I visited the integrator who will look after inspection at a chemical works. They want a tracked stair-climbing inspection robot, driven by radio, to look at pipes, valves and gauges where nobody should go alone. They fit it out for the site themselves. Across such sites we expect to sell 20 a year.

- **Site:** Stairs reach 35 degrees with 180 mm risers. A gate leaves room for 450 mm of width, and the landings for 800 mm of length. It is outdoors, with rain and grit.
- **Transport:** Two people lift it into a van, so 22 kg at most. Stowed, it goes under a shelf 360 mm high.
- **Driving:** At least 0.35 m/s on the flat. The driver watches the video and has thumbs for steering only, not for the robot's posture on each step. It must stay put on the stair when power goes or stop is pressed, and it will fall off a step now and then.
- **Looking:** The camera must look level from 650 mm above the floor, and turn to read a gauge. The head also carries their torch or probe: 0.15 kg, barrel 21 mm, flaring to 34 mm.
- **Power:** 90 minutes at an average of 60 W. Their charging bench is for 23 V nominal. Batteries should change on site without tools.
- **Refitting:** They want to take the raised sensor equipment off from outside, without opening the dry electronics.
- **Money:** A works cost of 8,000 euros each, and no more than 6,000 euros of one-off tooling for the whole product.

We are a small robot builder. We have machining, fabrication, sheet-metal, printing and electronics benches, and we buy from moulders, foundries, gear cutters, extruders, rubber shops and motor houses.

## Design

**From one nosing to the next**

The stair sets the layout. A 180 mm riser at 35 degrees puts the nosings 180 / sin 35 = 314 mm apart. At 20 kg the robot pulls back with 196 x sin 35 = 112 N.

One long pair of belts could bridge that gap. But it tips over the top nosing as a stiff beam, and it scrubs badly when it turns on a landing. I take short main tracks, 279 mm between axles, and add a hinged flipper with its own belt at each corner. Between tip axles that makes 562 mm with the flippers straight. The main tracks' centres are 201 mm apart, so the part that carries the weight in a turn is only 1.4 times as long as it is wide.

Powered flippers are the usual answer. Lifting one end takes about 98 N x 0.141 m = 14 N m at the pivot, shocks come straight into the gears, and somebody has to command the posture. This driver has no thumbs left. So the flippers swing freely, from 50 degrees down to 40 up, and the ground sets them. Their belts run from small pulleys keyed to the main axles. All small pulleys have 23 teeth, so every belt has the same surface speed and the flippers need no drive of their own.

**A stop that moves**

Free flippers alone cannot raise the nose, so each end gets a movable upper stop. A crossbar joins the pair, and a link carries the bar back to the axle line. In the link a lever, 82 mm between pins, pushes a slider along an 8 mm rod. The lever's fixed pin stands 40 mm above the axle. The whole swing moves the slider 55 mm, and a nut on an M6 x 1 screw decides how far it may go.

The leverage is worst with the flippers lowest, where the slider acts on an arm of only 18.5 mm. There 98 N x 141 x cos 50 / 18.5 gives about 480 N, against 600 N rated. The screw locks itself, so holding costs no current. One limiter per pair means two motors, not four.

For falls there is a polyurethane spring on the nut, and a polyurethane block on the rod, which stops the slider when the flippers drop. I estimate 2 kN from a whole step. Half of that on each 12 mm axle, 25 mm from its bearing, gives 25 N m. Where the keyseat reaches its full width, 8 mm outboard of the bearing's middle, 22.6 N m / 132 mm³ = 171 MPa. This is close to the yield of soft 303 stainless, even without the keyseat's notch. At 2 kN the 230 N/mm spring also takes only 8.7 J of the fall's 98 N x 0.18 m = 17.6 J. So the axles need a stronger steel, such as 17-4 PH, and then a drop test. A collar locates the axle at that bearing, so no clip groove is needed there.

**A drive that lies inside its belt**

Climbing takes 112 / 2 x 0.0465 = 2.6 N m per side. I rate each side at 7.2 N m, and 10 at peak, so that one track can carry the robot alone. Motor and brake are 121 mm long and the frame is 79 mm wide inside, so the motor lies lengthwise. A 16:24 bevel pair turns the corner and a 41:49 spur pair reaches the axle. With the 51:1 gearhead that makes 91:1. At 0.42 m/s the motor runs at 7,920 rpm, within 8,000. At 10 A the axle would get 14 N m and the gearhead 14 / 1.79 = 7.8, plus what the gears behind it lose, so its 8 would leave no margin. If it strips on a stair, that side's brake holds nothing. The servo drivers are therefore limited to 7 A, which gives 10 N m at the axle and 10 / 1.79 = 5.6 at the gearhead before losses. One track needs 5.2 to carry the robot alone. A spring-applied brake of 0.1 N m holds 9 N m at the axle.

The frame is four 4 mm aluminium plates with milled cross members. Laser cutting gives the outlines, and reaming in a jig gives the bearing seats. A welded frame would have to be machined after welding.

Both front axles carry one link, so they must stay in line while the belts are tightened. One shaft with four pinned cams moves all four bearing blocks together, 1.5 mm each way. The price is a matched pair of belts, since neither can be tightened alone.

There are twelve pulleys in a robot, in four shapes. Moulds for them would use up the tooling money, so they are printed in ASA. A key would press on printed plastic with 20 to 50 MPa, so the small pulleys take the torque through hexagonal aluminium hubs, at about 5 MPa.

Across the robot, the link and its cheeks take 114 mm between the plates. The two tracks and the outboard flippers bring it to 396 mm over the axle caps.

**A dry box, with the arm outside it**

Seven lithium iron phosphate cells make 23 V. Two packs of 2.5 Ah give 115 Wh, or 1.9 hours at 60 W. Each pack feeds its own side's track through its own fuse and relay. Only diodes join them for the logic, the limiters and the arm, so neither pack charges the other.

The box is 280 by 374 mm. A metal box would screen the radio inside, and a mould would break the tooling limit. Box, lid and hatches are routed from ASA. Foam seals the hatches on raised kerbs, and gutters lead the rain away.

For the camera I first consider a single arm. The shoulder stands 216 mm above the floor, so the tube would be about 435 mm long. Laid down from the far end of the box, with its 130 mm head in line, it would end 378 mm from the middle. The flipper tips end at 354, and they swing up there. Two links of 289 and 236 mm fold over the lid instead.

The tubes are 20 x 1.5 and 16 x 1 mm. Stretched out with the torch, I estimate 3.4 N m at the shoulder, against 6 rated. Worm drives of 24:1 hold without a brake. Their 27 mm wheels keep the arm low but are highly stressed, about 500 N on the shoulder's teeth at its rating (6 N m / 12 mm). The arm therefore lies on its rest while driving.

Three micro servos tilt, pan and roll the head. Tilt is the hardest: about 0.17 kg of head and 0.15 kg of torch, with their common centre up to 90 mm out, make about 0.28 N m against 0.32 rated.

The torch's flare seats in a ring beside the head. That alone would let it slide out when the head looks down, so an M4 screw in the ring's side grips the barrel. Pressed on with 50 N, at a friction of 0.15 on both sides, it holds 2 x 0.15 x 50 = 15 N, ten times the torch's weight.

The arm's leads cross its joints in free loops and end in one sealed plug on the rear wall. Motor leads leave through grommets in the box floor. The wires to each link hang in a small loop near its axle.

**Building and reaching things**

Each inner plate is filled first, with motor, cross shaft and runner. Cross members join the two sides, then the links go in. Axles and gears follow. Each main belt slides on with its two pulleys, and the outer plate closes the track. Flippers, box and arm come last. New main belts, always a pair, therefore mean taking off all four flippers and both outer plates. Once it is raised off the left-hand screws, the arm comes off with its plug and four deck screws.

**Against the hand-over note**

- Width: met, 396 mm of 450. Length: met, 708 mm of 800 with the flippers straight.
- Stowed height: met, about 320 mm of 360 in its nose-up stance.
- Mass: not yet shown. 20 kg against 22 is an estimate, so all pieces and cables must be added up.
- Speed: met, 0.42 m/s against 0.35.
- Running time and supply: met with new packs, 1.9 hours against 1.5 at 60 W and 23 V.
- Level view: met, about 730 mm at the lens against 650, on level tracks. Turning to a gauge: met, the head pans 90 degrees each way.
- Torch: the ring's screw keeps it in, but carrying it isn't shown, even if its centre lies in the ring. The 0.28 N m against 0.32 at the tilt leaves out the pan servo, the tilt yoke and the drag of the leads. If these use up the rest, the tilt needs a stronger servo.
- Holding on 35 degrees: met by the brakes, 9 N m against 2.6. Grip is to be tested; if it slips, the belts need other cleats.
- Climbing 180 mm risers without posture control: to be tested. With the body level the tip axle rises to only 142 mm, so the nose must climb too. The 562 mm between tip axles is less than two nosing pitches, so at times it rests on one edge and will rock. If it fails to climb, the 92 mm of length still free can go into longer flippers. The belly clears the ground by about 20 mm, and a stone between the tracks may lift it.
- Falls: to be tested, once the axles are of a stronger steel. One flipper landing alone twists the crossbar's screwed ends with an estimated 22 N m, and friction holds an estimated 28. Should they slip, they need cross pins.
- Rain and grit: to be tested. The track motors lie outside the sealed box, in a vented frame, and the arm's worm housings are open. Before release the motors must be sealed or shrouded, and the housings covered.
- Battery change without tools: to be tested. The folded arm covers only the left hatch, and a fresh pack on the right should power it out of the way. If it does not, a 3 mm key must wind the arm up. That is a tool, so the worm would then need a hand knob.
- Sensor equipment off without opening the box: met. Six small screws hold the lid meanwhile.
- Works cost of 8,000 euros and tooling of 6,000: not costed, so the parts list has still to be priced. Bought belts, motors, bevel gears and worm wheels, laser-cut plates, and printed and routed plastics serve both aims.

design.py (build123d, millimetres) builds the pieces and their assembly, and ends with product, the parts list, where each made piece names the folder of its shop programs. Its other words: bodies: what moves as one, the first standing still; joins: how the copies of a body hold; joints: a tree, each at 0 in the pose drawn; stops: copies that meet at the end of a range; loops: pins that close a linkage; couples: gears, screws, belts and cables; rolls: how it runs on the floor; cables: drawn only; order: each copy with the way it comes from, and how far; show: about six seconds of the product at work; along: threaded on before the wire is fixed; yearly: how many are made in a year; spec: the ratings, loads, sizes and flows of such a product; drives: what moves each axis; tools: tool points with their payload. Part 1 of 5:

FILE: design.py
"""Tracked stair-climbing inspection robot: two main tracks, four free flippers with powered limiters, and a folding sensor arm.

The body's origin lies midway between the main axles; x runs across, +y to the rear, z up.
"""

from collections import defaultdict
from math import acos, asin, atan2, copysign, cos, degrees, pi, radians, sin, sqrt, tan

from build123d import *


# Belts and pulleys: profile H to ISO 5296
PITCH = 12.7
SMALL_TEETH, TIP_TEETH = 23, 34
SMALL_R, TIP_R = SMALL_TEETH * PITCH / 2 / pi, TIP_TEETH * PITCH / 2 / pi
CORD, BELT_BACK, CLEAT_H = 0.7, 1.6, 3  # pitch line to pulley, pitch line to the belt's back, cleat
TOOTH_H, TOOTH_TIP, TOOTH_FLANK = 2.3, 4.4, 20
MAIN_BELT_TEETH, MAIN_CLEATS, MAIN_BELT_W = 67, 22, 76.2
FLIPPER_BELT_TEETH, FLIPPER_CLEATS, FLIPPER_BELT_W = 51, 17, 40
MAIN_RIB, FLIPPER_RIB, RIB_PLAY = (10, 6, 6), (6, 4, 4), 0.4  # foot, crest and height of the V guides K10 and K6 inside the belts
AXLE_Y = (MAIN_BELT_TEETH - SMALL_TEETH) * PITCH / 4
TAKE_UP = 2  # the front axles' slots reach so far each way, to tension the main belts
FLIPPER_L = 141.1
TAPER = degrees(asin((TIP_R - SMALL_R) / FLIPPER_L))  # of a flipper's runs against its centre line
FLIPPER_SPAN = FLIPPER_L * cos(radians(TAPER))

# Stance: on the front flipper tips and the rear flippers. Flipper angles count upward from the plane of the axles.
NOSE_UP = 8.5
REAR_ANGLE = TAPER + NOSE_UP
FRONT_ANGLE = degrees(asin((TIP_R - SMALL_R - 2 * AXLE_Y * sin(radians(NOSE_UP))) / FLIPPER_L)) - NOSE_UP
FLIPPER_DOWN, FLIPPER_UP = -50, 40  # upward, the lever then lies just under the box
SHOULDER_ANGLE, PAN_ANGLE, ROLL_ANGLE = 3, 14, 7

# Across the robot, from the middle
FRAME_T, FLIPPER_T = 4, 3
CHEEK_X, INNER_X, OUTER_X = 43, 57, 140
TRACK_X0 = INNER_X + FRAME_T
TRACK_W = OUTER_X - TRACK_X0
TRACK_MID = TRACK_X0 + TRACK_W / 2
FLIPPER_X0, FLIPPER_GAP = 146, 42
FLIPPER_IN = FLIPPER_X0 + FLIPPER_T
FLIPPER_OUT = FLIPPER_IN + FLIPPER_GAP
BEARING_W, FLANGE_T, SHIM_T, AXLE_COLLAR_T = 5, 1, 1, 2.1
HUB_X = TRACK_X0 + FLANGE_T + AXLE_COLLAR_T

# Chassis
SIDE_R, SIDE_TOP, SIDE_WAIST, SIDE_NOTCH, SIDE_STEP_Y = 45, 42, 26, -29, 62
VENT_D, VENT_PITCH, VENT_Z = 13, 28, -4
DIRT_SLOT, DIRT_SLOT_Y, DIRT_SLOT_Z = (24, 6), 99, -35
MEMBER_Y, MEMBER_T, MEMBER_BOTTOM = 106, 10, -27
MEMBER_SCREWS_Z, MEMBER_DOWELS_Z, MEMBER_SCREW_X = (63, -20), (50, -7), 39
DOWEL_D, DOWEL_L, DOWEL_SEAT = 3, 10, 6.5
BELLY_T = 2
CHEEK_FRONT, CHEEK_BACK, CHEEK_BOTTOM = 32, -27, -11
CHEEK_SCREWS = [(-15, 52), (14, 28)]
TRACK_POSTS = [(-94, 34), (94, 34)]
POST_D = 10
RUNNER_L, RUNNER_T, RUNNER_Z, RUNNER_SCREW_Y = 184, 10, -38.3, 78
RUNNER_GROOVE, RUNNER_RELIEF = (9.5, 4), (28, 1.5)  # width and depth, for the belt's guide and under the gear hood
MOTOR_LEAD_Y, PLATE_LEAD_Y, GROMMET_D = -72, -66, 12
BLOCK_BOSS, BLOCK_R, BLOCK_T, BLOCK_RECESS = 28, 16, 3, 24
BLOCK_PAD, BLOCK_PAD_T, BLOCK_PAD_HALF, BLOCK_SCREW_Z = (49, 62), 9, 29, 9
TENSION_D, TENSION_Z, TENSION_KEY, TENSION_KEY_L = 8, 25, 4, 4.5  # the tension shaft, and the hexagon socket by which it is turned
CAM_D, CAM_THROW, CAM_L, CAM_PLAY, CAM_PIN = 16, 1.5, 10, 0.2, 3  # so small a throw locks itself
TENSION_Y = BLOCK_PAD[1] + CAM_D / 2 - AXLE_Y

# Track drive
AXLE_D, AXLE_X0, AXLE_BEARING_D, BUSH_D = 12, 30, 21, 14
AXLE_COLLAR_D, RELIEF_R, RELIEF_DEPTH, RELIEF_L, RELIEF_ANGLE = 15, 0.4, 0.2, 2, 15  # undercuts DIN 509 E 0.4 x 0.2 beside the collar
AXLE_L = FLIPPER_OUT + BEARING_W - FLANGE_T + 0.1 - AXLE_X0
AXLE_KEY, MAIN_KEY_X, MAIN_KEY_L, FLIPPER_KEY_X, FLIPPER_KEY_L = 4, 65.5, 70, 153, 32
SPUR_M, GEAR_TEETH, PINION_TEETH, SPUR_W, GEAR_HUB, PINION_HUB, BACKLASH = 1.5, 49, 41, 10, 7, 2, 0.1
CROSS_Y = AXLE_Y - SPUR_M * (GEAR_TEETH + PINION_TEETH) / 2
CROSS_D, CROSS_BEARING_D, CROSS_KEY, CROSS_KEY_X, CROSS_KEY_L = 10, 19, 3, 64, 25
BEVEL_M, BEVEL_TEETH, BEVEL_PINION_TEETH, BEVEL_FACE = 1.5, 24, 16, 7
BEVEL_BACK, BEVEL_FRONT, BEVEL_PINION_BACK = TRACK_MID - HUB_X - SPUR_W - PINION_HUB, 9, 34  # from the cones' apex
BRACKET_Y, BRACKET_T, BRACKET_H, BRACKET_SCREW_Z, BRACKET_DOWEL_Z = 31, 10, 46, 16, 8
GEARHEAD_D, GEARHEAD_PILOT, GEARHEAD_CIRCLE, GEARHEAD_L, GEARHEAD_RATIO, GEARHEAD_SEAT = 32, 21, 26, 43, 51, 5
MOTOR_Y, MOTOR_L, BRAKE_D, BRAKE_L = BRACKET_Y - BRACKET_T / 2 + GEARHEAD_SEAT, 107, 26, 14
MOTOR_SHAFT_D, MOTOR_KEY, MOTOR_KEY_Z, MOTOR_KEY_L = 8, 3, 7.5, 14
MOTOR_SHOULDER = CROSS_Y - BEVEL_PINION_BACK - SHIM_T - MOTOR_Y  # takes the bevel pinion's thrust through a shim, which sets the mesh
HOOD_BACK_T, HOOD_GAP, HOOD_WALL, HOOD_EAR, BEVEL_ROOM, BEVEL_WALL = 1.5, 0.9, 2, 8.5, 19.6, 1.4
HOOD_SCREWS = [(y, side * z) for y, z in ((43, 27), (103.5, 30)) for side in (-1, 1)]
SEAL_D, SEAL_W = 28, 4  # shaft seal 22 x 28 x 4
PULLEY_HUB_AF, PULLEY_HUB_L, PULLEY_BOSS = 19, 33, (17, 1)
SET_SCREW_Z = 6  # from the bevel pinion's back

# Flippers: u along the centre line, w above it
PLATE_INSET, PLATE_EYE_R, PLATE_TOP, PLATE_LEAD_IN = 1.8, 19, 14, 0.3
WINDOW_AT, WINDOW_L, WINDOW_W = (70, -21), 72, 28
SHOE_POSTS, SHOE_OFFSET = (50, 76), 35  # along the ground run, and toward it
TOP_POST = (58, 8)
TIP_AXLE_D, TIP_BEARING_D, TIP_BEARING_W, TIP_SHIM_T = 10, 26, 8, 2
FLIPPER_PULLEY_W = FLIPPER_GAP - 2 * TIP_SHIM_T
BAR_U, BAR_D, SLEEVE_D = 180, 16, 26
BAR_SCREW, BAR_SCREW_FIT, BAR_THREAD_L = 8, 8.4, 17  # class 10.9, tightened to 22 N m: the bar's ends must not turn on the plates when one flipper lands alone

# Link and limiter
LINK_HALF, LINK_WALL, LINK_BACK, LINK_BOTTOM, LINK_FLOOR, LINK_TOP, COVER_T = 37, 5, -15, -14, -11, 12, 3
CLAMP_HALF, CLAMP_D, CLAMP_SCREW_X, CLAMP_SCREW_ANGLE, CLAMP_SEAT = 54, 30, 36, 45, 10.5
COVER_STEP_U, COVER_NARROW, COVER_CORNER, SLOT_W, SLOT_U = 119, 30.5, 9, 16, 114
COVER_SCREWS, CORNER_SCREW, COVER_SINK = [(-13.5, 140), (13.5, 140)], (-34.5, 7), 1
TAB_U, BACK_TAB_U, TAB_W, TAB_T, TAB_SINK = (68, 108), 12.5, 5, 4.7, 3.2
LEVER_SIDE, LEVER_WALL, LEVER_L, FORK_L, LEVER_PIN, LEVER_PIN_L = 14, 2, 82, 18, 5, 16
LEVER_FOOT, PIN_W = (0, 40), 7  # the lever's fixed pin from the axle; the slider's pin above the centre line
LUG_T, LUG_SCREW, PIN_BUSH_D, PIN_BUSH_L = 9.6, 10, 6, 8
ROD_D, ROD_W, ROD_U, ROD_L = 8, -4, 13, 135
SLIDER_BUSH_D, SLIDER_BUSH_L, LIMITER_MOTOR_D, LIMITER_GEAR_D = 9, 6, 16, 20
SCREW_X, SCREW_D, SCREW_LEAD, SCREW_TIP, LIMITER_PLATE_U, LIMITER_PLATE_T = 19, 6, 1, 4, 50, 3
WING_U, WING_T, BUFFER_D, BUFFER_BORE, BUFFER_T, NUT_HALF, NUT_L = 12, 8, 13, 8.4, 3, 7, 9
DROP_BUFFER_W, DROP_BUFFER_H, DROP_BUFFER_L, DROP_BUFFER_CHAMFER = 16, 12.5, 16, 4.5  # a polyurethane block catches a flipper pair that falls off a step
SPRING_D, SPRING_L = 16, 20  # a polyurethane spring of 230 N/mm on the nut cushions a landing: 1.2 kN from 50 mm, 2 kN from a whole step
THRUST_COLLAR, THRUST_T = (10, 6), 1.5
SENSOR_U, SENSOR_L, SENSOR_H, SENSOR_EAR, SENSOR_GAP, SLIDER_MAGNET = 93, 75, 8, 40.5, 1.5, (5, 4)
SKIRT_X, SKIRT_W = (8.6, 10.1), 3.5  # a wall under the cover parts the lead screw from the lever's slot

# Box
BOX_W, BOX_L, BOX_R, BOX_WALL, BOX_CHAMFER = 280, 374, 6, 5, 2
BOX_Z, FLOOR_T, RIM_Z, LID_Z, HATCH_Z, TOP_Z, LID_CHAMFER = 70, 4, 114, 116, 119, 129, 5
FLOOR_Z = BOX_Z + FLOOR_T
HATCH_X0, HATCH_X1, HATCH_GAP, HINGE_Y, HINGE_R, HINGE_W = 61.5, 128.5, 2.5, 166, 2.6, 42
HATCH_MID = (HATCH_X0 + HATCH_X1) / 2
HINGE_SCREW_X, HINGE_SCREW_Y, LEAF_T = 13, 8, 1.2
LATCH_X, LATCH_PIVOT, LATCH_SCREWS_Z, KEEPER_Z = 71, (5.5, 101), (104, 109), 122
PACK = (56, 270, 28)  # seven 26650 cells in two rows
KEEL_Z, KEEL_GAP = 104, 2.6  # a keel under each hatch hangs in the opening; it keeps the hatch from bowing off its gasket
PAD_Y, PAD_H = 120, 3  # soft foam, which the keel squeezes to 2 on the pack
PACK_PLUG, PACK_PLUG_Y, PACK_SOCKET, PACK_LOOP = (5, 10, 14), 73, 5, (12, 46, 10)  # an XT30 plug, and the pull loop
OPENING, KERB_W, KERB_H = (PACK[0] / 2 + 1, PACK[1] / 2 + 12), 2, 3  # half sizes of a battery opening; the hatch's gasket seals on its kerb
DRAIN_W = 4  # the gutters beside the hatches run out at both ends of the lid
LID_SCREWS = [(x, y) for x in (-HATCH_X1, HATCH_X1) for y in (-122, 0, 122)]
DECK_W, DECK_Y0, DECK_Y1, DECK_T = 116, -172, 180, 4
DECK_Z = TOP_Z + DECK_T
DECK_SCREWS = [(x, y) for x in (-51, 51) for y in (-160, 160)]
DECK_SEAL, DECK_SEAL_SEAT = (7, 1.5), 1.15  # an O-ring under the lid round each deck screw
BUNDLE_D, CLIP_EAR, CLIP_T, CLIP_W = 6, 8, 1.2, 8  # the arm's two leads, and their P-clips
DECK_CLIPS = [(18, 128, -1), (26, 140, 1), (26, 62, 1), (26, -64, 1), (-50, 20, 1), (-50, -56, 1)]  # each on its lead, with its ear to the right or left
SOCKET_AT, ARM_SOCKET_D, ARM_SOCKET_L, ARM_PLUG_Y, ARM_PLUG_Z = (22, 98), 20, 14, 205, 116  # the whole arm plugs into the rear wall, and no lead passes the lid
BOX_DRAIN = (-25, 168)
STOP_X, SWITCH_X, BUTTON_Z, BUTTON_D = -80, 80, 95, 16

# Electronics tray
TRAY_W, TRAY_L, TRAY_T, STANDOFF_L, FOOT_T = 116, 300, 4, 10, 2.5
TRAY_Z = FLOOR_Z + TRAY_T
BOX_SCREWS = [(x, y) for x in (-MEMBER_SCREW_X, MEMBER_SCREW_X) for y in (-MEMBER_Y, MEMBER_Y)]
LINK_LEAD = (34, 128)
FLOOR_LEADS = [(-42, MOTOR_LEAD_Y), (42, MOTOR_LEAD_Y), LINK_LEAD, (-LINK_LEAD[0], -LINK_LEAD[1])]
BOARD_T, POWER_BOARD, POWER_Y, POWER_HOLES = 1.6, (110, 96), 40, [(x, y) for x in (-50, 50) for y in (-43, 43)]
SUPPLY_VOLTS = 23
POWER_PLUGS = {"right pack": (43, 33), "left pack": (-43, 33), "right driver": (47, 17), "left driver": (-47, 17), "right brake": (48, -12), "left brake": (-48, -12),
               "main switch": (5, 42), "stop button": (-5, 42), "logic converter": (2, -5), "arm converter": (-34, -11), "monitor": (-21, -13),
               "front limiter": (-37, -41), "shoulder": (-22, -41), "elbow": (22, -41), "rear limiter": (37, -41), "control": (0, -41)}
COMPUTER_Y, COMPUTER_HOLES = -118, [(x, y) for x in (-46, 46) for y in (-27, 27)]
TRAY_WINDOWS = [(POWER_Y, (84, 76)), (COMPUTER_Y, (40, 44))]  # under the boards, which stand on standoffs
DRIVERS, DRIVER_HOLES = [(-28, -36), (28, -36)], [(-22, 0), (22, 0)]
CONVERTERS, CONVERTER_HOLES = [(8, 120), (-20, 120)], [(0, -25), (0, 25)]
CAMERA, CAMERA_AT, CAMERA_SCREW, CAMERA_LEAD = (22, 12, 12), (-95, 170), 7.5, 4  # under each end of the box, looking out between link and flipper

# Worm joints: x from the worm wheel's middle, y along the worm, z from the joint's axis
SHOULDER_X, SHOULDER_Y = 9, -132
WORM_M, WHEEL_TEETH, WORM_D, WORM_DROP = 1, 24, 12, 18.05
WORM_HELIX = degrees(asin(WORM_M / WORM_D))
WORM_LEAD = pi * WORM_M / cos(radians(WORM_HELIX))
WORM_HALF, WORM_NOSE, WORM_FRONT, WORM_REAR, WORM_TAIL, WORM_SLOT = 10, -20, -14, 15.5, 31.5, 2
TAIL_BEARING_D, TAIL_BEARING_W, TAIL_PITCH = 22, 11, 0.75  # double-row angular-contact bearing 30/8, and its nut M8 x 0.75
WORM_KEY, WORM_KEY_L = 3, 4  # a hexagon socket in the nose, by which the joint is wound round without power
JOINT_LEFT, JOINT_RIGHT, JOINT_HALF, JOINT_BOTTOM, JOINT_BASE, JOINT_TOP, ELBOW_TOP = -45.5, 15, 22, -31.5, -17.5, 13.5, 20
UPRIGHT_T, MIDDLE_X, POCKET_HALF, POCKET_Z = 5, -19, 14, -26
HUB_OFFSET, HUB_D, HUB_FLATS, HUB_NOSE, HUB_NECK, SPIGOT_L = -30, 20, 19, 11, 14, 22
JOINT_SHAFT_D, JOINT_BEARING_D, WORM_BEARING_D, JOINT_PIN, WHEEL_W, WHEEL_HUB, WHEEL_PIN_X = 8, 16, 13, 3, 8, 9.8, 6.8
WHEEL_D, WHEEL_HUB_D, WHEEL_BACKLASH = 27, 14, 0.08
JOINT_SHAFT_X0, JOINT_SHAFT_X1, JOINT_CLIP_T = -49, 18.5, 0.7
MOTOR_FLANGE, MOTOR_FLANGE_T, MOTOR_SCREW, FLANGE_GAP = 26, 6, 10.5, 0.2  # the gap lets the flange clamp the tail bearing
ENCODER_L, ENCODER_SCREW_Y, GUARD_T, GUARD_SCREW_Z = 12, 14.5, 1.5, 15
FOOT_SCREWS = [(x, y) for x in (-39, -19) for y in (-14, 14)]
SHOULDER_Z = DECK_Z - JOINT_BOTTOM
LOWER_X = SHOULDER_X + HUB_OFFSET
LOWER_L, LOWER_TUBE, FOREARM_TUBE = 289, (20, 1.5), (16, 1)
SOCKET_D, SOCKET_WALL, SOCKET_FLOOR, SOCKET_END, ELBOW_MOTOR_CIRCLE, ELBOW_MOTOR_L = 25, 34.5, 36.5, 60.5, 10, 62
SOCKET_SCREWS_Z = (SOCKET_FLOOR + 6, SOCKET_END - 6)
REST_Y, REST_SCREW_X = 158, 19

# Wrist and head
TILT_L, PAN_L, FACE_L = 236, 40.5, 90
WRIST_SOCKET, WRIST_PIN_Y = (28, 48), 38
SERVO_TOP, SERVO_SCREWS, SERVO_EAR, HORN_H, HORN_SCREW = 12, (-8.3, 19.3), (5, 7), 4, 5.5
YOKE_HALF, YOKE_LOW, YOKE_T, YOKE_R, YOKE_WEB, YOKE_PIN_L = 16, 18.5, 3, 8, 15, 8
HEAD_D, HEAD_L, HEAD_BACK_D, HEAD_WALL, FACE_T, FACE_CIRCLE = 84, 68, 34, 2.5, 3, 76
SEAM_Z, SEAM_LAP, SEAM_SCREWS, SEAM_SINK = -38.5, 7, 8, 1
ROLL_BEARING, ROLL_BEARING_Z, ROLL_SERVO_Z = (20, 27, 4), -71, -66  # bearing 6704, and the face of the roll servo
RING_AT, RING_D, RING_Y, RING_L, RING_BORE, RING_MOUTH = (-59, -2), 43, 42, 20, 22, 35
LAMPS = [(x, z) for x in (-18, -9.5, 0, 9.5, 18) for z in (10.5, -25.5)]
LENS_AT, LENS_D, THERMAL_AT, THERMAL_WINDOW, MIKE_AT, MIKE_D = (0, -10), 14, (0, 21.5), (16.5, 12), (28, -5), 12
LAMP_BOARD, LAMP_BOARD_Z, LAMP_GAP, LAMP_SCREWS = (43, 46), -9, 3, [(-14, -17), (14, 4)]
HEAD_PLUGS = {"bundle": (-1, 3), "servo supply": (0, -21.2), "tilt": (-17.5, 2.5), "pan": (-17.5, -7), "roll": (-11.5, -7),
              "thermal": (17.5, -5), "gas": (17.5, -15), "microphone": (11.5, -5), "camera": (11.5, -15)}

# Fasteners
THREAD_PITCH = {1.6: 0.35, 2: 0.4, 2.5: 0.45, 3: 0.5, 4: 0.7, 5: 0.8, 6: 1, 8: 1.25}
TAP_DRILL = {1.6: 1.25, 2: 1.6, 2.5: 2.05, 3: 2.5, 4: 3.3, 5: 4.2, 6: 5, 8: 6.8}
CLEARANCE = {1.6: 1.8, 2: 2.4, 2.2: 2.5, 2.5: 2.9, 3: 3.4, 4: 4.5, 5: 5.5, 6: 6.6}
KEYSEAT, KEYWAY = {2: 1.2, 3: 1.8, 4: 2.5}, {2: 1, 3: 1.4, 4: 1.8}  # depths in shaft and hub, DIN 6885
PILOT = 1.7  # for 2.2 tapping screws
LEAD_IN = 0.4
TIGHT, TIGHT_IN_PLASTIC, BEARING_TIGHT = 0.02, 0.03, 0.01  # what a reamed hole is smaller than the pin, bush or bearing pressed into it

X, Y, Z = Vector(1, 0, 0), Vector(0, 1, 0), Vector(0, 0, 1)
UP = (Align.CENTER, Align.CENTER, Align.MIN)
DOWN = (Align.CENTER, Align.CENTER, Align.MAX)
CUT = Mode.SUBTRACT


# Features. "way" points out of the face on which a feature stands.

def polar(r, angle):
    return r * cos(radians(angle)), r * sin(radians(angle))


def level(spots, z):
    return [(x, y, z) for x, y in spots]


def on(points, way):
    return Locations(*[Plane(origin=p, z_dir=way) for p in points])


def block(xs, ys, zs, r=0, mode=Mode.ADD):
    """A block between three pairs of faces; r rounds its upright corners."""
    (x0, x1), (y0, y1), (z0, z1) = sorted(xs), sorted(ys), sorted(zs)
    with BuildSketch(Plane.XY.offset(z0)) as plan:
        with Locations(((x0 + x1) / 2, (y0 + y1) / 2)):
            RectangleRounded(x1 - x0, y1 - y0, r) if r else Rectangle(x1 - x0, y1 - y0)
    extrude(plan.sketch, z1 - z0, mode=mode)


def both(half):
    return -half, half


def prism(outline, xs, mode=Mode.ADD):
    """An outline of (y, z) corners, drawn out across x."""
    with BuildSketch(Plane.YZ.offset(min(xs))) as side:
        Polygon(*outline, align=None)
    extrude(side.sketch, abs(xs[1] - xs[0]), dir=X, mode=mode)


def turned(profile, mode=Mode.ADD, bore=0):
    """A profile of (diameter, z) corners from end to end, revolved about z."""
    with BuildSketch(Plane.XZ) as half:
        Polygon((bore / 2, profile[0][1]), *[(d / 2, z) for d, z in profile], (bore / 2, profile[-1][1]), align=None)
    revolve(half.sketch, Axis.Z, mode=mode)


def stepped(*steps, chamfer=0.5):
    """The profile of a shaft of (diameter, from, to) steps, with both ends chamfered."""
    corners = [(d, z) for d, z0, z1 in steps for z in (z0, z1)]
    (d0, z0), (d1, z1) = corners[0], corners[-1]
    return [(d0 - 2 * chamfer, z0), (d0, z0 + chamfer), *corners[1:-1], (d1, z1 - chamfer), (d1 - 2 * chamfer, z1)]


def bosses(points, way, d, height):
    with on(points, way):
        Cylinder(d / 2, height, align=UP)


def holes(points, way, d, depth):
    with on(points, way):
        Cylinder(d / 2, depth, align=DOWN, mode=CUT)


def lead_ins(points, way, d, size=LEAD_IN):
    with on(points, way):
        Cone(d / 2 - 0.2, d / 2 + size, size + 0.2, align=DOWN, mode=CUT)


def tapped(points, way, d, depth):
    """Blind threads, drilled four pitches deeper."""
    holes(points, way, d, depth)
    holes(points, way, TAP_DRILL[d], depth + 4 * THREAD_PITCH[d])


def dowel_seats(points, way):
    holes(points, way, DOWEL_D - TIGHT, DOWEL_SEAT + 1)


def countersunk(points, way, d, depth):
    """For ISO 10642 heads."""
    holes(points, way, CLEARANCE[d], depth)
    lead_ins(points, way, CLEARANCE[d], (2.25 * d - CLEARANCE[d]) / 2)


def keyseat(d, key, z0, length):
    """A shaft's keyseat to DIN 6885, toward +x."""
    with BuildSketch(Plane.YZ.offset(d / 2 - KEYSEAT[key])) as seat:
        with Locations((0, z0 + length / 2)):
            SlotOverall(length, key, rotation=90)
    extrude(seat.sketch, key, mode=CUT)


def keyed_bore(d, key, z0, z1, play=0):
    """A hub's bore with its keyway to DIN 6885, toward +x."""
    holes([(0, 0, z1)], Z, d + play, z1 - z0)
    lead_ins([(0, 0, z1)], Z, d + play)
    lead_ins([(0, 0, z0)], -Z, d + play)
    block((0, d / 2 + KEYWAY[key]), both((key + play) / 2), (z0, z1), mode=CUT)


def flank_angle(m, teeth, r, backlash):
    """Half the angle that an involute tooth of 20 degrees takes at radius r."""
    pressure, pitch_r = radians(20), m * teeth / 2
    here = acos(min(1, pitch_r * cos(pressure) / r))
    return degrees(pi / 2 / teeth - backlash / 2 / pitch_r + tan(pressure) - pressure - tan(here) + here)


def gear_outline(m, teeth, backlash):
    """Involute teeth with round roots; one tooth points along +x."""
    pitch_r, step = m * teeth / 2, 360 / teeth
    flank = [(r, flank_angle(m, teeth, r, backlash)) for r in (pitch_r - 0.85 * m, pitch_r + 0.2 * m, pitch_r + m)]
    rising, falling = [polar(r, -half) for r, half in flank], [polar(r, half) for r, half in flank[::-1]]
    with BuildLine() as tooth:
        ThreePointArc(*rising)
        ThreePointArc(rising[-1], (pitch_r + m, 0), falling[0])
        ThreePointArc(*falling)
        ThreePointArc(falling[-1], polar(pitch_r - 1.25 * m, step / 2), polar(flank[0][0], step - flank[0][1]))
    return Face(Wire([edge.rotate(Axis.Z, k * step) for k in range(teeth) for edge in tooth.edges()]))


def teardrop_path(r0, r1, length):
    """The way round two circles that lie a length apart along x."""
    turn = 90 + degrees(asin((r1 - r0) / length))
    far = lambda angle: Vector(length, 0) + Vector(polar(r1, angle))
    with BuildLine() as path:
        ThreePointArc(polar(r0, turn), (-r0, 0), polar(r0, -turn))
        Line(polar(r0, -turn), far(-turn))
        ThreePointArc(far(-turn), far(0), far(turn))
        Line(far(turn), polar(r0, turn))
    return path.wire()


def teardrop(r0, r1, length):
    with BuildSketch() as outline:
        make_face(teardrop_path(r0, r1, length).edges())
    return outline.sketch


# Chassis. Plates lie flat, their x along the robot and their y upward.

AXLE_SEAT, CROSS_SEAT = AXLE_BEARING_D - BEARING_TIGHT, CROSS_BEARING_D - BEARING_TIGHT  # M7, for flanged bearings F6801 and F6800
BRACKET_SCREWS = [(BRACKET_Y, z) for z in both(BRACKET_SCREW_Z)]
RUNNER_SCREWS = [(y, RUNNER_Z) for y in both(RUNNER_SCREW_Y)]
TRACK_SCREWS = BRACKET_SCREWS + TRACK_POSTS + RUNNER_SCREWS
MEMBER_SCREWS = [(y, z) for y in both(MEMBER_Y) for z in MEMBER_SCREWS_Z]
PLATE_SEATS = [(AXLE_Y, AXLE_SEAT), (CROSS_Y, CROSS_SEAT)]
BRACKET_DOWELS = [(BRACKET_Y, z) for z in both(BRACKET_DOWEL_Z)]
MEMBER_DOWELS = [(y, z) for y in both(MEMBER_Y) for z in MEMBER_DOWELS_Z]
DOWEL_FIT, TENSION_FIT, CAM_FIT = DOWEL_D + 0.1, TENSION_D + 0.03, TENSION_D + 0.02
BLOCK_SCREWS = [(sum(BLOCK_PAD) / 2, z) for z in both(BLOCK_SCREW_Z)]


def take_up_slots():
    """The slots in which an idler block and its screws slide"""
    with BuildSketch() as slots:
        with Locations((-AXLE_Y, 0)):
            SlotCenterToCenter(2 * TAKE_UP, BLOCK_BOSS + 0.2)
            with Locations(*BLOCK_SCREWS):
                SlotCenterToCenter(2 * TAKE_UP, CLEARANCE[4])
    extrude(slots.sketch, FRAME_T, mode=CUT)


def make_inner_plate():
    nose = AXLE_Y + 25
    with BuildPart() as plate:
        with BuildSketch() as outline:
            Polygon((-nose, BOX_Z), (-nose, -16), (-100, -SIDE_R), (100, -SIDE_R), (nose, -16), (nose, BOX_Z), align=None)
            fillet(outline.vertices().group_by(Axis.Y)[1], 22)
            fillet(outline.vertices().group_by(Axis.Y)[0] + outline.vertices().group_by(Axis.Y)[-1], 5)
            with Locations((-25, 0)):
                SlotOverall(60, 36, mode=CUT)  # lets the motor's heat out
        extrude(amount=FRAME_T)
        take_up_slots()
        for y, seat in PLATE_SEATS:
            holes([(y, 0, FRAME_T)], Z, seat, FRAME_T)
            lead_ins([(y, 0, FRAME_T)], Z, seat)
            lead_ins([(y, 0, 0)], -Z, seat)
        holes(level(TRACK_SCREWS + MEMBER_SCREWS, FRAME_T), Z, CLEARANCE[4], FRAME_T)
        holes(level(BRACKET_DOWELS + MEMBER_DOWELS, FRAME_T), Z, DOWEL_FIT, FRAME_T)
        holes([(TENSION_Y, TENSION_Z, FRAME_T)], Z, TENSION_FIT, FRAME_T)
        lead_ins([(TENSION_Y, TENSION_Z, FRAME_T)], Z, TENSION_FIT)
        holes(level(HOOD_SCREWS, FRAME_T), Z, 3, FRAME_T)
        holes([(end * (AXLE_Y + u), z, FRAME_T) for end in (-1, 1) for u, z in CHEEK_SCREWS], Z, 4, FRAME_T)
        holes([(PLATE_LEAD_Y, 0, FRAME_T)], Z, GROMMET_D, FRAME_T)
    return plate.part


def outer_plate(mirrored):
    with BuildPart() as plate:
        with BuildSketch() as outline:
            SlotCenterToCenter(2 * AXLE_Y, 2 * SIDE_R)
            with Locations((0, SIDE_TOP + 10)):
                Rectangle(4 * AXLE_Y, 20, mode=CUT)
            with Locations((0, SIDE_WAIST + 20), (0, SIDE_NOTCH - 20)):
                RectangleRounded(2 * SIDE_STEP_Y, 40, 3, mode=CUT)
            with Locations((0, VENT_Z)), GridLocations(VENT_PITCH, 0, 4, 1):
                Circle(VENT_D / 2, mode=CUT)
            with Locations(*[(y, DIRT_SLOT_Z) for y in both(DIRT_SLOT_Y)]):
                SlotOverall(*DIRT_SLOT, mode=CUT)
        extrude(amount=FRAME_T)
        take_up_slots()
        for y, seat in PLATE_SEATS:
            holes([(y, 0, FRAME_T)], Z, seat, FRAME_T)
            lead_ins([(y, 0, 0)], -Z, seat)
        holes(level(BRACKET_DOWELS, FRAME_T), Z, DOWEL_FIT, FRAME_T)
        holes([(TENSION_Y, TENSION_Z, FRAME_T)], Z, TENSION_FIT, FRAME_T)
        lead_ins([(TENSION_Y, TENSION_Z, 0)], -Z, TENSION_FIT)
        countersunk(level(TRACK_SCREWS, FRAME_T), Z, 4, FRAME_T)
        if mirrored:
            mirror(about=Plane.YZ, mode=Mode.REPLACE)
    return plate.part


def make_right_outer_plate():
    return outer_plate(False)


def make_left_outer_plate():
    return outer_plate(True)


BLOCK_BOSS_L = FRAME_T - 0.1


def make_idler_block():
    """Carries a bearing of the front axle. Its boss slides in the plate's slot; a cam pushes the end of its pad, and two screws clamp it when the belt is taut."""
    with BuildPart() as slide:
        bosses([(0, 0, 0)], -Z, BLOCK_BOSS, BLOCK_BOSS_L)
        chamfer(slide.edges().sort_by(Axis.Z)[0], LEAD_IN)
        bosses([(0, 0, 0)], Z, 2 * BLOCK_R, BLOCK_T)
        with BuildSketch() as arm:
            Rectangle(BLOCK_PAD[0], 2 * BLOCK_R, align=(Align.MIN, Align.CENTER))
            with Locations((BLOCK_PAD[0], 0)):
                Rectangle(BLOCK_PAD[1] - BLOCK_PAD[0], 2 * BLOCK_PAD_HALF, align=(Align.MIN, Align.CENTER))
            fillet([v for v in arm.vertices() if v.X > 1 and abs(v.Y) < BLOCK_R + 1], 6.5)
        extrude(amount=BLOCK_T)
        block(BLOCK_PAD, both(BLOCK_PAD_HALF), (0, BLOCK_PAD_T))
        chamfer([e for e in slide.edges().filter_by(Axis.Z).group_by(Axis.X)[-2] if abs(e.center().Y) > BLOCK_PAD_HALF - 1], 2)  # clears the track's post
        holes([(0, 0, BLOCK_T)], Z, BLOCK_RECESS, BLOCK_T)
        holes([(0, 0, 0)], Z, AXLE_SEAT, BLOCK_BOSS_L)
        lead_ins([(0, 0, 0)], Z, AXLE_SEAT)
        holes(level(BLOCK_SCREWS, BLOCK_PAD_T), Z, 4, BLOCK_PAD_T)
    return slide.part


TENSION_HALF = OUTER_X + FRAME_T
CAMS_X = [side * x for x in (TRACK_X0 + CAM_PLAY + CAM_L / 2, OUTER_X - CAM_PLAY - CAM_L / 2) for side in (1, -1)]
CAM_PROFILE = stepped((CAM_D, *both(CAM_L / 2)), chamfer=LEAD_IN)


def make_tension_shaft():
    """Runs through all four plates. Its four cams move the four idler blocks by the same amount, so both front axles stay in line for the link."""
    with BuildPart() as shaft:
        turned(stepped((TENSION_D, *both(TENSION_HALF))))
        holes([(TENSION_D / 2, 0, z) for z in CAMS_X], X, CAM_PIN, TENSION_D)
        holes([(0, 0, TENSION_HALF)], Z, TENSION_KEY, TENSION_KEY_L + 1.5)
        with BuildSketch(Plane.XY.offset(TENSION_HALF)):
            RegularPolygon(TENSION_KEY / 2 + 0.025, 6, major_radius=False)
        extrude(amount=-TENSION_KEY_L, mode=CUT)
    return shaft.part


def make_tension_cam():
    with BuildPart() as cam:
        turned(CAM_PROFILE)
        holes([(-CAM_THROW, 0, CAM_L / 2)], Z, CAM_FIT, CAM_L)
        lead_ins([(-CAM_THROW, 0, CAM_L / 2)], Z, CAM_FIT)
        holes([(CAM_D / 2, 0, 0)], X, CAM_PIN - TIGHT, CAM_D)
    return cam.part


LUG_SCREWS = [(0, LEVER_FOOT[1] + z) for z in both(LUG_SCREW)]


def make_cross_member():
    with BuildPart() as member:
        block(both(INNER_X), (MEMBER_BOTTOM, BOX_Z), both(MEMBER_T / 2))
        for side in (-1, 1):
            block((side * 12, side * 38), (-12, 42), both(MEMBER_T / 2), 7, CUT)
            tapped([(side * INNER_X, z, 0) for z in MEMBER_SCREWS_Z], side * X, 4, 9)
            dowel_seats([(side * INNER_X, z, 0) for z in MEMBER_DOWELS_Z], side * X)
        tapped([(x, BOX_Z, 0) for x in both(MEMBER_SCREW_X)], Y, 4, 10)
        tapped([(x, MEMBER_BOTTOM, 0) for x in both(MEMBER_SCREW_X)], -Y, 4, 11)
        holes(level(LUG_SCREWS, MEMBER_T / 2), Z, CLEARANCE[4], MEMBER_T)
    return member.part


def make_belly_plate():
    with BuildPart() as plate:
        block(both(INNER_X - 0.5), both(MEMBER_Y + 7), (0, BELLY_T), 4)
        holes(level(BOX_SCREWS, BELLY_T), Z, CLEARANCE[4], BELLY_T)
        holes([(0, y, BELLY_T) for y in both(80)], Z, 6, BELLY_T)  # drains
    return plate.part


CHEEK_BOSS, CHEEK_BORE = CHEEK_X - LINK_HALF - 2, AXLE_D + 2 * TAKE_UP + 0.5


def cheek(mirrored):
    thick = INNER_X - CHEEK_X
    with BuildPart() as guard:
        with BuildSketch() as outline:
            Polygon((CHEEK_BACK, BOX_Z), (CHEEK_BACK, CHEEK_BOTTOM), (4, CHEEK_BOTTOM), (CHEEK_FRONT, -2), (CHEEK_FRONT, BOX_Z), align=None)
            fillet([v for v in outline.vertices() if v.Y < 0], 5)
        extrude(amount=thick)
        bosses([(0, 0, thick)], Z, CHEEK_BORE + 5, CHEEK_BOSS)  # keeps the link's bush in
        holes([(0, 0, thick + CHEEK_BOSS)], Z, CHEEK_BORE, thick + CHEEK_BOSS)
        lead_ins([(0, 0, 0)], -Z, CHEEK_BORE, 1.4)  # clears the bearing's inner ring
        holes(level(CHEEK_SCREWS, thick), Z, CLEARANCE[4], thick)
        holes(level(CHEEK_SCREWS, thick), Z, 8.5, 6)
        if mirrored:
            mirror(about=Plane.YZ, mode=Mode.REPLACE)
    return guard.part


def make_cheek_a():
    return cheek(False)


def make_cheek_b():
    return cheek(True)


def post_profile(length):
    return stepped((POST_D, 0, length))


def post(length):
    with BuildPart() as spacer:
        turned(post_profile(length))
        tapped([(0, 0, length)], Z, 4, 10)
        tapped([(0, 0, 0)], -Z, 4, 10)
    return spacer.part


def make_track_post():
    return post(TRACK_W)


def make_track_runner():
    with BuildPart() as runner:
        block(both(TRACK_W / 2), both(RUNNER_L / 2), both(RUNNER_T / 2))
        chamfer(runner.edges().filter_by(Axis.X).group_by(Axis.Z)[-1], 3)  # the belt's teeth run up these ends
        block(both(RUNNER_GROOVE[0] / 2), both(RUNNER_L / 2), (RUNNER_T / 2 - RUNNER_GROOVE[1], RUNNER_T / 2), mode=CUT)
        block(both(TRACK_W / 2), [CROSS_Y + y for y in both(RUNNER_RELIEF[0] / 2)], (-RUNNER_T / 2, RUNNER_RELIEF[1] - RUNNER_T / 2), mode=CUT)
        for side in (-1, 1):
            tapped([(side * TRACK_W / 2, y, 0) for y in both(RUNNER_SCREW_Y)], side * X, 4, 10)
    return runner.part


GEARHEAD_SCREWS = [polar(GEARHEAD_CIRCLE / 2, a) for a in (45, 135, 225, 315)]
GEARHEAD_RECESS, PILOT_FIT = GEARHEAD_D + 0.4, GEARHEAD_PILOT + 0.03


def make_motor_bracket():
    with BuildPart() as bracket:
        block(both(TRACK_W / 2), both(BRACKET_H / 2), (0, BRACKET_T))
        holes([(0, 0, 0)], -Z, GEARHEAD_RECESS, GEARHEAD_SEAT)
        holes([(0, 0, 0)], -Z, PILOT_FIT, BRACKET_T)
        lead_ins([(0, 0, 0)], -Z, GEARHEAD_RECESS)
        holes(level(GEARHEAD_SCREWS, BRACKET_T), Z, CLEARANCE[3], BRACKET_T)
        for side in (-1, 1):
            tapped([(side * TRACK_W / 2, y, BRACKET_T / 2) for y in both(BRACKET_SCREW_Z)], side * X, 4, 9)
            dowel_seats([(side * TRACK_W / 2, y, BRACKET_T / 2) for y in both(BRACKET_DOWEL_Z)], side * X)
    return bracket.part


HOOD_ROOF = HUB_X + SPUR_W + HOOD_GAP - TRACK_X0  # from the inner plate
SEAL_Z = HOOD_ROOF + 1
HOOD_RELIEFS = [(MEMBER_Y, z) for z in both(MEMBER_SCREWS_Z[1])]  # for a screw head of the cross member


def round_spur_gears(out):
    """The outline that stands so far outside the tips of both gears."""
    with BuildSketch() as outline:
        for y, teeth in ((CROSS_Y, PINION_TEETH), (AXLE_Y, GEAR_TEETH)):
            with Locations((y, 0)):
                Circle(SPUR_M * (teeth / 2 + 1) + out)
    return outline.sketch


def hood_outline(ears):
    flat = RUNNER_RELIEF[1] - RUNNER_Z - RUNNER_T / 2 - 0.2
    with BuildSketch() as outline:
        add(round_spur_gears(HOOD_GAP + HOOD_WALL))
        with Locations((MEMBER_Y, 0)):
            Rectangle(24, 52.6)
        with Locations(*[(CROSS_Y, z) for z in both(flat + 1)]):
            Rectangle(RUNNER_RELIEF[0], 2, mode=CUT)
        for y, z in ears:
            with Locations((y, z - copysign(5, z))):
                SlotCenterToCenter(10, 8.5, rotation=90)
    return outline.sketch


def round_bevel_gears(r, y0, zs, mode=Mode.ADD):
    with BuildSketch(Plane.XY.offset(zs[0])) as plan:
        with Locations((CROSS_Y, 0)):
            Circle(r)
            Rectangle(CROSS_Y - y0, 2 * r, align=(Align.MAX, Align.CENTER))
    extrude(plan.sketch, zs[1] - zs[0], mode=mode)


def make_gear_hood():
    """With its back, the motor bracket and a shaft seal it shuts both gear stages in. It is packed with grease, and sealant closes its seams."""
    bracket, end = BRACKET_Y + BRACKET_T / 2, TRACK_W - 0.25
    with BuildPart() as hood:
        extrude(Plane.XY.offset(HOOD_BACK_T) * hood_outline([]), HOOD_ROOF + HOOD_WALL - HOOD_BACK_T)
        extrude(Plane.XY.offset(HOOD_BACK_T) * hood_outline(HOOD_SCREWS), HOOD_EAR - HOOD_BACK_T)
        round_bevel_gears(BEVEL_ROOM + BEVEL_WALL, bracket + 0.25, (HOOD_BACK_T, end))
        bosses([(AXLE_Y, 0, SEAL_Z)], Z, SEAL_D + 6, SEAL_W)
        extrude(round_spur_gears(HOOD_GAP), HOOD_ROOF, mode=CUT)
        block((CROSS_Y, AXLE_Y), both(15.5), (0, HOOD_ROOF), mode=CUT)
        round_bevel_gears(BEVEL_ROOM, bracket, (0, end - HOOD_WALL), CUT)
        holes([(CROSS_Y, 0, end)], Z, CROSS_BEARING_D + 2.6, HOOD_WALL)
        holes([(AXLE_Y, 0, SEAL_Z + SEAL_W)], Z, SEAL_D, SEAL_W)
        lead_ins([(AXLE_Y, 0, SEAL_Z + SEAL_W)], Z, SEAL_D)
        holes([(AXLE_Y, 0, SEAL_Z)], Z, SEAL_D - 4, SEAL_Z)
        holes(level(HOOD_RELIEFS, 0), -Z, 9, 3)
        holes(level(HOOD_SCREWS, HOOD_EAR), Z, CLEARANCE[3], HOOD_EAR)
    return hood.part


def make_hood_back():
    """Lies on the inner plate, round the flanges of its bearings."""
    with BuildPart() as back:
        extrude(hood_outline(HOOD_SCREWS), HOOD_BACK_T)
        round_bevel_gears(BEVEL_ROOM + BEVEL_WALL, BRACKET_Y + BRACKET_T / 2 + 0.25, (0, HOOD_BACK_T))
        for y, d in ((AXLE_Y, AXLE_BEARING_D), (CROSS_Y, CROSS_BEARING_D)):
            holes([(y, 0, HOOD_BACK_T)], Z, d + 2.4, HOOD_BACK_T)
        holes(level(HOOD_RELIEFS, HOOD_BACK_T), Z, 9, HOOD_BACK_T)
        holes([(AXLE_Y + CHEEK_SCREWS[1][0], z, HOOD_BACK_T) for z in both(CHEEK_SCREWS[1][1])], Z, 5, HOOD_BACK_T)  # for the tip of a cheek's screw
        holes(level(HOOD_SCREWS, HOOD_BACK_T), Z, CLEARANCE[3], HOOD_BACK_T)
    return back.part


# Track drive. Round pieces point outboard along their z.

AXLE_COLLAR = (HUB_X - AXLE_COLLAR_T - AXLE_X0, HUB_X - AXLE_X0)
AXLE_PROFILE = stepped((AXLE_D, 0, AXLE_COLLAR[0]), (AXLE_COLLAR_D, *AXLE_COLLAR), (AXLE_D, AXLE_COLLAR[1], AXLE_L))
RELIEF_FLAT = RELIEF_L - RELIEF_DEPTH / tan(radians(RELIEF_ANGLE))
AXLE_KEYSEATS = [(MAIN_KEY_X - AXLE_X0, MAIN_KEY_L), (FLIPPER_KEY_X - AXLE_X0, FLIPPER_KEY_L)]


def groove(d, z0, z1, shaft):
    turned([(shaft + 1, z0), (shaft + 1, z1)], CUT, d)


def make_axle():
    """The link's load bends it most at the inner bearing, so a collar locates it there, and no clip's groove weakens it."""
    r, root = AXLE_D / 2, AXLE_D / 2 - RELIEF_DEPTH
    with BuildPart() as axle:
        turned(AXLE_PROFILE)
        with BuildSketch(Plane.XZ) as reliefs:
            for z, way in zip(AXLE_COLLAR, (-1, 1)):
                Polygon((r + 1, z), (root, z), (root, z + way * RELIEF_FLAT), (r, z + way * RELIEF_L), (r + 1, z + way * RELIEF_L), align=None)
            fillet(reliefs.vertices().group_by(Axis.X)[0].sort_by(Axis.Y)[1:3], RELIEF_R)
        revolve(axis=Axis.Z, mode=CUT)
        for z0, length in AXLE_KEYSEATS:
            keyseat(AXLE_D, AXLE_KEY, z0, length)
        tapped([(0, 0, AXLE_L)], Z, 4, 11)
    return axle.part


CAP_T = 2.8
CAP_PROFILE = [(15, 0), (15, CAP_T - 0.8), (13.4, CAP_T)]


def make_axle_cap():
    with BuildPart() as cap:
        turned(CAP_PROFILE)
        countersunk([(0, 0, CAP_T)], Z, 4, CAP_T)
    return cap.part


CROSS_L = OUTER_X + FRAME_T - INNER_X
CROSS_STEPS = (TRACK_MID - BEVEL_FRONT - INNER_X, CROSS_L - BEARING_W - 0.2)
CROSS_PROFILE = stepped((CROSS_D, 0, CROSS_STEPS[0]), (13, *CROSS_STEPS), (CROSS_D, CROSS_STEPS[1], CROSS_L))


def make_cross_shaft():
    with BuildPart() as shaft:
        turned(CROSS_PROFILE)
        keyseat(CROSS_D, CROSS_KEY, CROSS_KEY_X - INNER_X, CROSS_KEY_L)
    return shaft.part


PINION_BOSS = HUB_X - TRACK_X0 - FLANGE_T
GEAR_HOLES = [polar(19.5, a) for a in range(30, 360, 60)]
GEAR_HOLE_D, GEAR_HUB_D, PINION_BOSS_D, HUB_PLAY = 10, 22, 16, 0.02


def gear_hub(length):
    return [(GEAR_HUB_D, SPUR_W), (GEAR_HUB_D, SPUR_W + length - 0.8), (GEAR_HUB_D - 1, SPUR_W + length)]


def spur_gear(teeth, bore, key, hub, boss):
    with BuildPart() as gear:
        extrude(gear_outline(SPUR_M, teeth, BACKLASH), SPUR_W)
        turned(gear_hub(hub))
        if boss:
            bosses([(0, 0, 0)], -Z, PINION_BOSS_D, boss)
        keyed_bore(bore, key, -boss, SPUR_W + hub, HUB_PLAY)
        holes(level(GEAR_HOLES, SPUR_W), Z, GEAR_HOLE_D, SPUR_W)
    return gear.part


def make_spur_gear():
    return spur_gear(GEAR_TEETH, AXLE_D, AXLE_KEY, GEAR_HUB, 0)


def make_spur_pinion():
    return spur_gear(PINION_TEETH, CROSS_D, CROSS_KEY, PINION_HUB, PINION_BOSS)


def pulley_outline(teeth):
    """Grooves for the belt's teeth; one lies along +x."""
    r, depth, flank = teeth * PITCH / 2 / pi - CORD, TOOTH_H + 0.5, tan(radians(TOOTH_FLANK))
    floor = TOOTH_TIP / 2 + 0.15
    with BuildSketch() as outline:
        Circle(r)
        with PolarLocations(r, teeth):
            Polygon((-depth, -floor), (1, -floor - (depth + 1) * flank), (1, floor + (depth + 1) * flank), (-depth, floor), align=None, mode=CUT)
    return outline.sketch


def rib_section(pitch_r, rib, middle=0, play=0):
    """A belt's guide, or with play its groove, as it lies on a pulley toward -x."""
    foot, crest, high = rib
    r, flare = pitch_r - CORD, (foot - crest) / 2 / high
    half = [(-r - 0.5, foot / 2 + 0.5 * flare + play), (high + play - r, crest / 2 + play * (1 - flare))]
    with BuildSketch(Plane.XZ) as section:
        Polygon(*[(x, middle - z) for x, z in half], *[(x, middle + z) for x, z in half[::-1]], align=None)
    return section.sketch

def small_pulley(width, rib, rib_z, hub_seat):
    with BuildPart() as pulley:
        extrude(pulley_outline(SMALL_TEETH), width)
        revolve(rib_section(SMALL_R, rib, rib_z, RIB_PLAY), Axis.Z, mode=CUT)
        holes([(*polar(25.5, a), width) for a in range(36, 360, 72)], Z, 22, width)
        keyed_bore(AXLE_D, AXLE_KEY, 0, width, 0.2)
        with BuildSketch(Plane.XY.offset(width)):
            RegularPolygon(PULLEY_HUB_AF / 2 + 0.15, 6, major_radius=False)
        extrude(amount=-hub_seat, mode=CUT)
    return pulley.part


def make_pulley_hub():
    """Takes the key's load, and passes it to the printed pulley by its flats."""
    with BuildPart() as hub:
        with BuildSketch():
            RegularPolygon(PULLEY_HUB_AF / 2, 6, major_radius=False)
        extrude(amount=PULLEY_HUB_L)
        bosses([(0, 0, PULLEY_HUB_L)], Z, *PULLEY_BOSS)  # bears on the inner ring of the next bearing
        keyed_bore(AXLE_D, AXLE_KEY, 0, PULLEY_HUB_L + PULLEY_BOSS[1], HUB_PLAY)
    return hub.part


IDLER_X, DRIVE_X, PULLEY_END = HUB_X + SHIM_T, HUB_X + SPUR_W + GEAR_HUB, OUTER_X - BLOCK_T - 1.1
MAIN_HUB_X = OUTER_X - FLANGE_T - 0.2 - PULLEY_BOSS[1] - PULLEY_HUB_L
PIVOT_W, BOND = FLIPPER_PULLEY_W - 0.2, 0.4  # a hub's seat is a layer deeper than the hub goes in


def main_pulley(x0):
    return small_pulley(PULLEY_END - x0, MAIN_RIB, TRACK_MID - x0, PULLEY_END - MAIN_HUB_X + BOND)


def make_idler_pulley():
    return main_pulley(IDLER_X)


def make_drive_pulley():
    return main_pulley(DRIVE_X)


def make_pivot_pulley():
    return small_pulley(PIVOT_W, FLIPPER_RIB, FLIPPER_PULLEY_W / 2, PULLEY_HUB_L + BOND)


TIP_SEAT = TIP_BEARING_D - TIGHT_IN_PLASTIC  # for bearings 6000


def make_tip_pulley():
    width, dish = FLIPPER_PULLEY_W, 15
    with BuildPart() as pulley:
        extrude(pulley_outline(TIP_TEETH), width)
        with BuildSketch(Plane.XZ):
            for z, way in ((0, 1), (width, -1)):
                Polygon((19, z), (19 + dish, z + way * dish), (57 - dish, z + way * dish), (57, z), align=None)
        revolve(axis=Axis.Z, mode=CUT)
        revolve(rib_section(TIP_R, FLIPPER_RIB, width / 2, RIB_PLAY), Axis.Z, mode=CUT)
        holes([(*polar(38, a), width) for a in range(0, 360, 60)], Z, 28, width)
        seat, mouth, neck = TIP_SEAT, TIP_SEAT + 1, TIP_SEAT - 5
        half = [(mouth, 0), (seat, 0.5), (seat, TIP_BEARING_W - 0.3), (neck, TIP_BEARING_W + 2.2)]
        turned(half + [(d, width - z) for d, z in half[::-1]], CUT)
    return pulley.part


# Flippers

def ground_run(along, out):
    """A place in the flipper, measured along its ground run and toward it from the main axle."""
    return (Vector(along, -out).rotate(Axis.Z, -TAPER).X, Vector(along, -out).rotate(Axis.Z, -TAPER).Y)


FLIPPER_POSTS = [TOP_POST, *[ground_run(t, SHOE_OFFSET) for t in SHOE_POSTS]]


def make_flipper_plate():
    """One plate for inside and outside; outside, the crossbar's hole lets a key through."""
    end = FLIPPER_L + TIP_R
    with BuildPart() as plate:
        with BuildSketch() as outline:
            add(teardrop(SMALL_R - PLATE_INSET, TIP_R - PLATE_INSET, FLIPPER_L))
            Polygon((-60, 2), (0, 2), (0, PLATE_EYE_R), (end, PLATE_TOP), (end, 90), (-60, 90), align=None, mode=CUT)
            Circle(PLATE_EYE_R)
            fillet([v for v in outline.vertices() if 0 < v.Y < PLATE_TOP + 1 and abs(v.X) > 10], 4)
            with Locations(WINDOW_AT):
                SlotOverall(WINDOW_L, WINDOW_W, rotation=-TAPER, mode=CUT)
            with Locations((FLIPPER_L, 0)):
                SlotCenterToCenter(3, CLEARANCE[5], mode=CUT)  # tensions the belt
        extrude(amount=FLIPPER_T)
        holes([(0, 0, FLIPPER_T)], Z, AXLE_SEAT, FLIPPER_T)
        lead_ins([(0, 0, FLIPPER_T)], Z, AXLE_SEAT, PLATE_LEAD_IN)
        lead_ins([(0, 0, 0)], -Z, AXLE_SEAT, PLATE_LEAD_IN)
        holes(level(FLIPPER_POSTS, FLIPPER_T), Z, CLEARANCE[4], FLIPPER_T)
        holes([(BAR_U, 0, FLIPPER_T)], Z, BAR_SCREW_FIT, FLIPPER_T)
    return plate.part


def make_flipper_post():
    return post(FLIPPER_GAP)


def make_flipper_shoe():
    half, sole = (SHOE_POSTS[1] - SHOE_POSTS[0]) / 2, SMALL_R - CORD - TOOTH_H - 0.3 - SHOE_OFFSET
    with BuildPart() as shoe:
        with BuildSketch() as outline:
            Polygon((-half - 9, 8), (-half - 9, 3 - sole), (-half - 2, -sole), (half + 2, -sole), (half + 9, 3 - sole), (half + 9, 8), align=None)
            fillet(outline.vertices().group_by(Axis.Y)[-1], 8)
        extrude(amount=FLIPPER_GAP)
        deep, floor = FLIPPER_RIB[2] - TOOTH_H - 0.3 + RIB_PLAY, FLIPPER_RIB[1] / 2 + RIB_PLAY
        prism([(y - sole, FLIPPER_GAP / 2 + z) for y, z in ((0, -floor - deep), (deep, -floor), (deep, floor), (0, floor + deep))], both(half + 9), CUT)  # for the belt's guide
        holes([(x, 0, FLIPPER_GAP) for x in both(half)], Z, POST_D + 0.2, FLIPPER_GAP)
    return shoe.part


TIP_SHOULDER = TIP_SHIM_T + TIP_BEARING_W
TIP_AXLE_PROFILE = stepped((TIP_AXLE_D, 0, TIP_SHOULDER), (13, TIP_SHOULDER, FLIPPER_GAP - TIP_SHOULDER), (TIP_AXLE_D, FLIPPER_GAP - TIP_SHOULDER, FLIPPER_GAP))


def make_tip_axle():
    with BuildPart() as axle:
        turned(TIP_AXLE_PROFILE)
        tapped([(0, 0, FLIPPER_GAP)], Z, 5, 10)
        tapped([(0, 0, 0)], -Z, 5, 10)
    return axle.part


BAR_PROFILE = stepped((BAR_D, -FLIPPER_X0, FLIPPER_X0))


def make_crossbar():
    with BuildPart() as bar:
        turned(BAR_PROFILE)
        for side in (-1, 1):
            tapped([(0, 0, side * FLIPPER_X0)], side * Z, BAR_SCREW, BAR_THREAD_L)
        holes([(BAR_D / 2, 0, z) for z in both(CLAMP_SCREW_X)], X, 4, BAR_D)
    return bar.part


SLEEVE_L, SLEEVE_BORE = FLIPPER_X0 - CLAMP_HALF - 1, BAR_D + 0.1


def make_crossbar_sleeve():
    with BuildPart() as sleeve:
        turned([(SLEEVE_D, 0), (SLEEVE_D, SLEEVE_L)], bore=SLEEVE_BORE)
    return sleeve.part


# Link and limiter: x across, y along the flipper, z above its centre line.

def slider_u(angle):
    """How far along the link the lever's pin lies at a flipper angle."""
    foot = Vector(*LEVER_FOOT).rotate(Axis.Z, -angle)
    return foot.X + sqrt(LEVER_L ** 2 - (foot.Y - PIN_W) ** 2)


COVER_TOP = LINK_TOP + COVER_T
COVER_NOSE = [(BAR_U + 3, LINK_TOP), (BAR_U + 10, 6), (BAR_U + 12.5, 8), (BAR_U + 5, COVER_TOP)]
CLAMP_WAY = Vector(0, *polar(1, CLAMP_SCREW_ANGLE))
CLAMP_SCREWS = [Vector(x, BAR_U, 0) + CLAMP_WAY * CLAMP_SEAT for x in both(CLAMP_SCREW_X)]
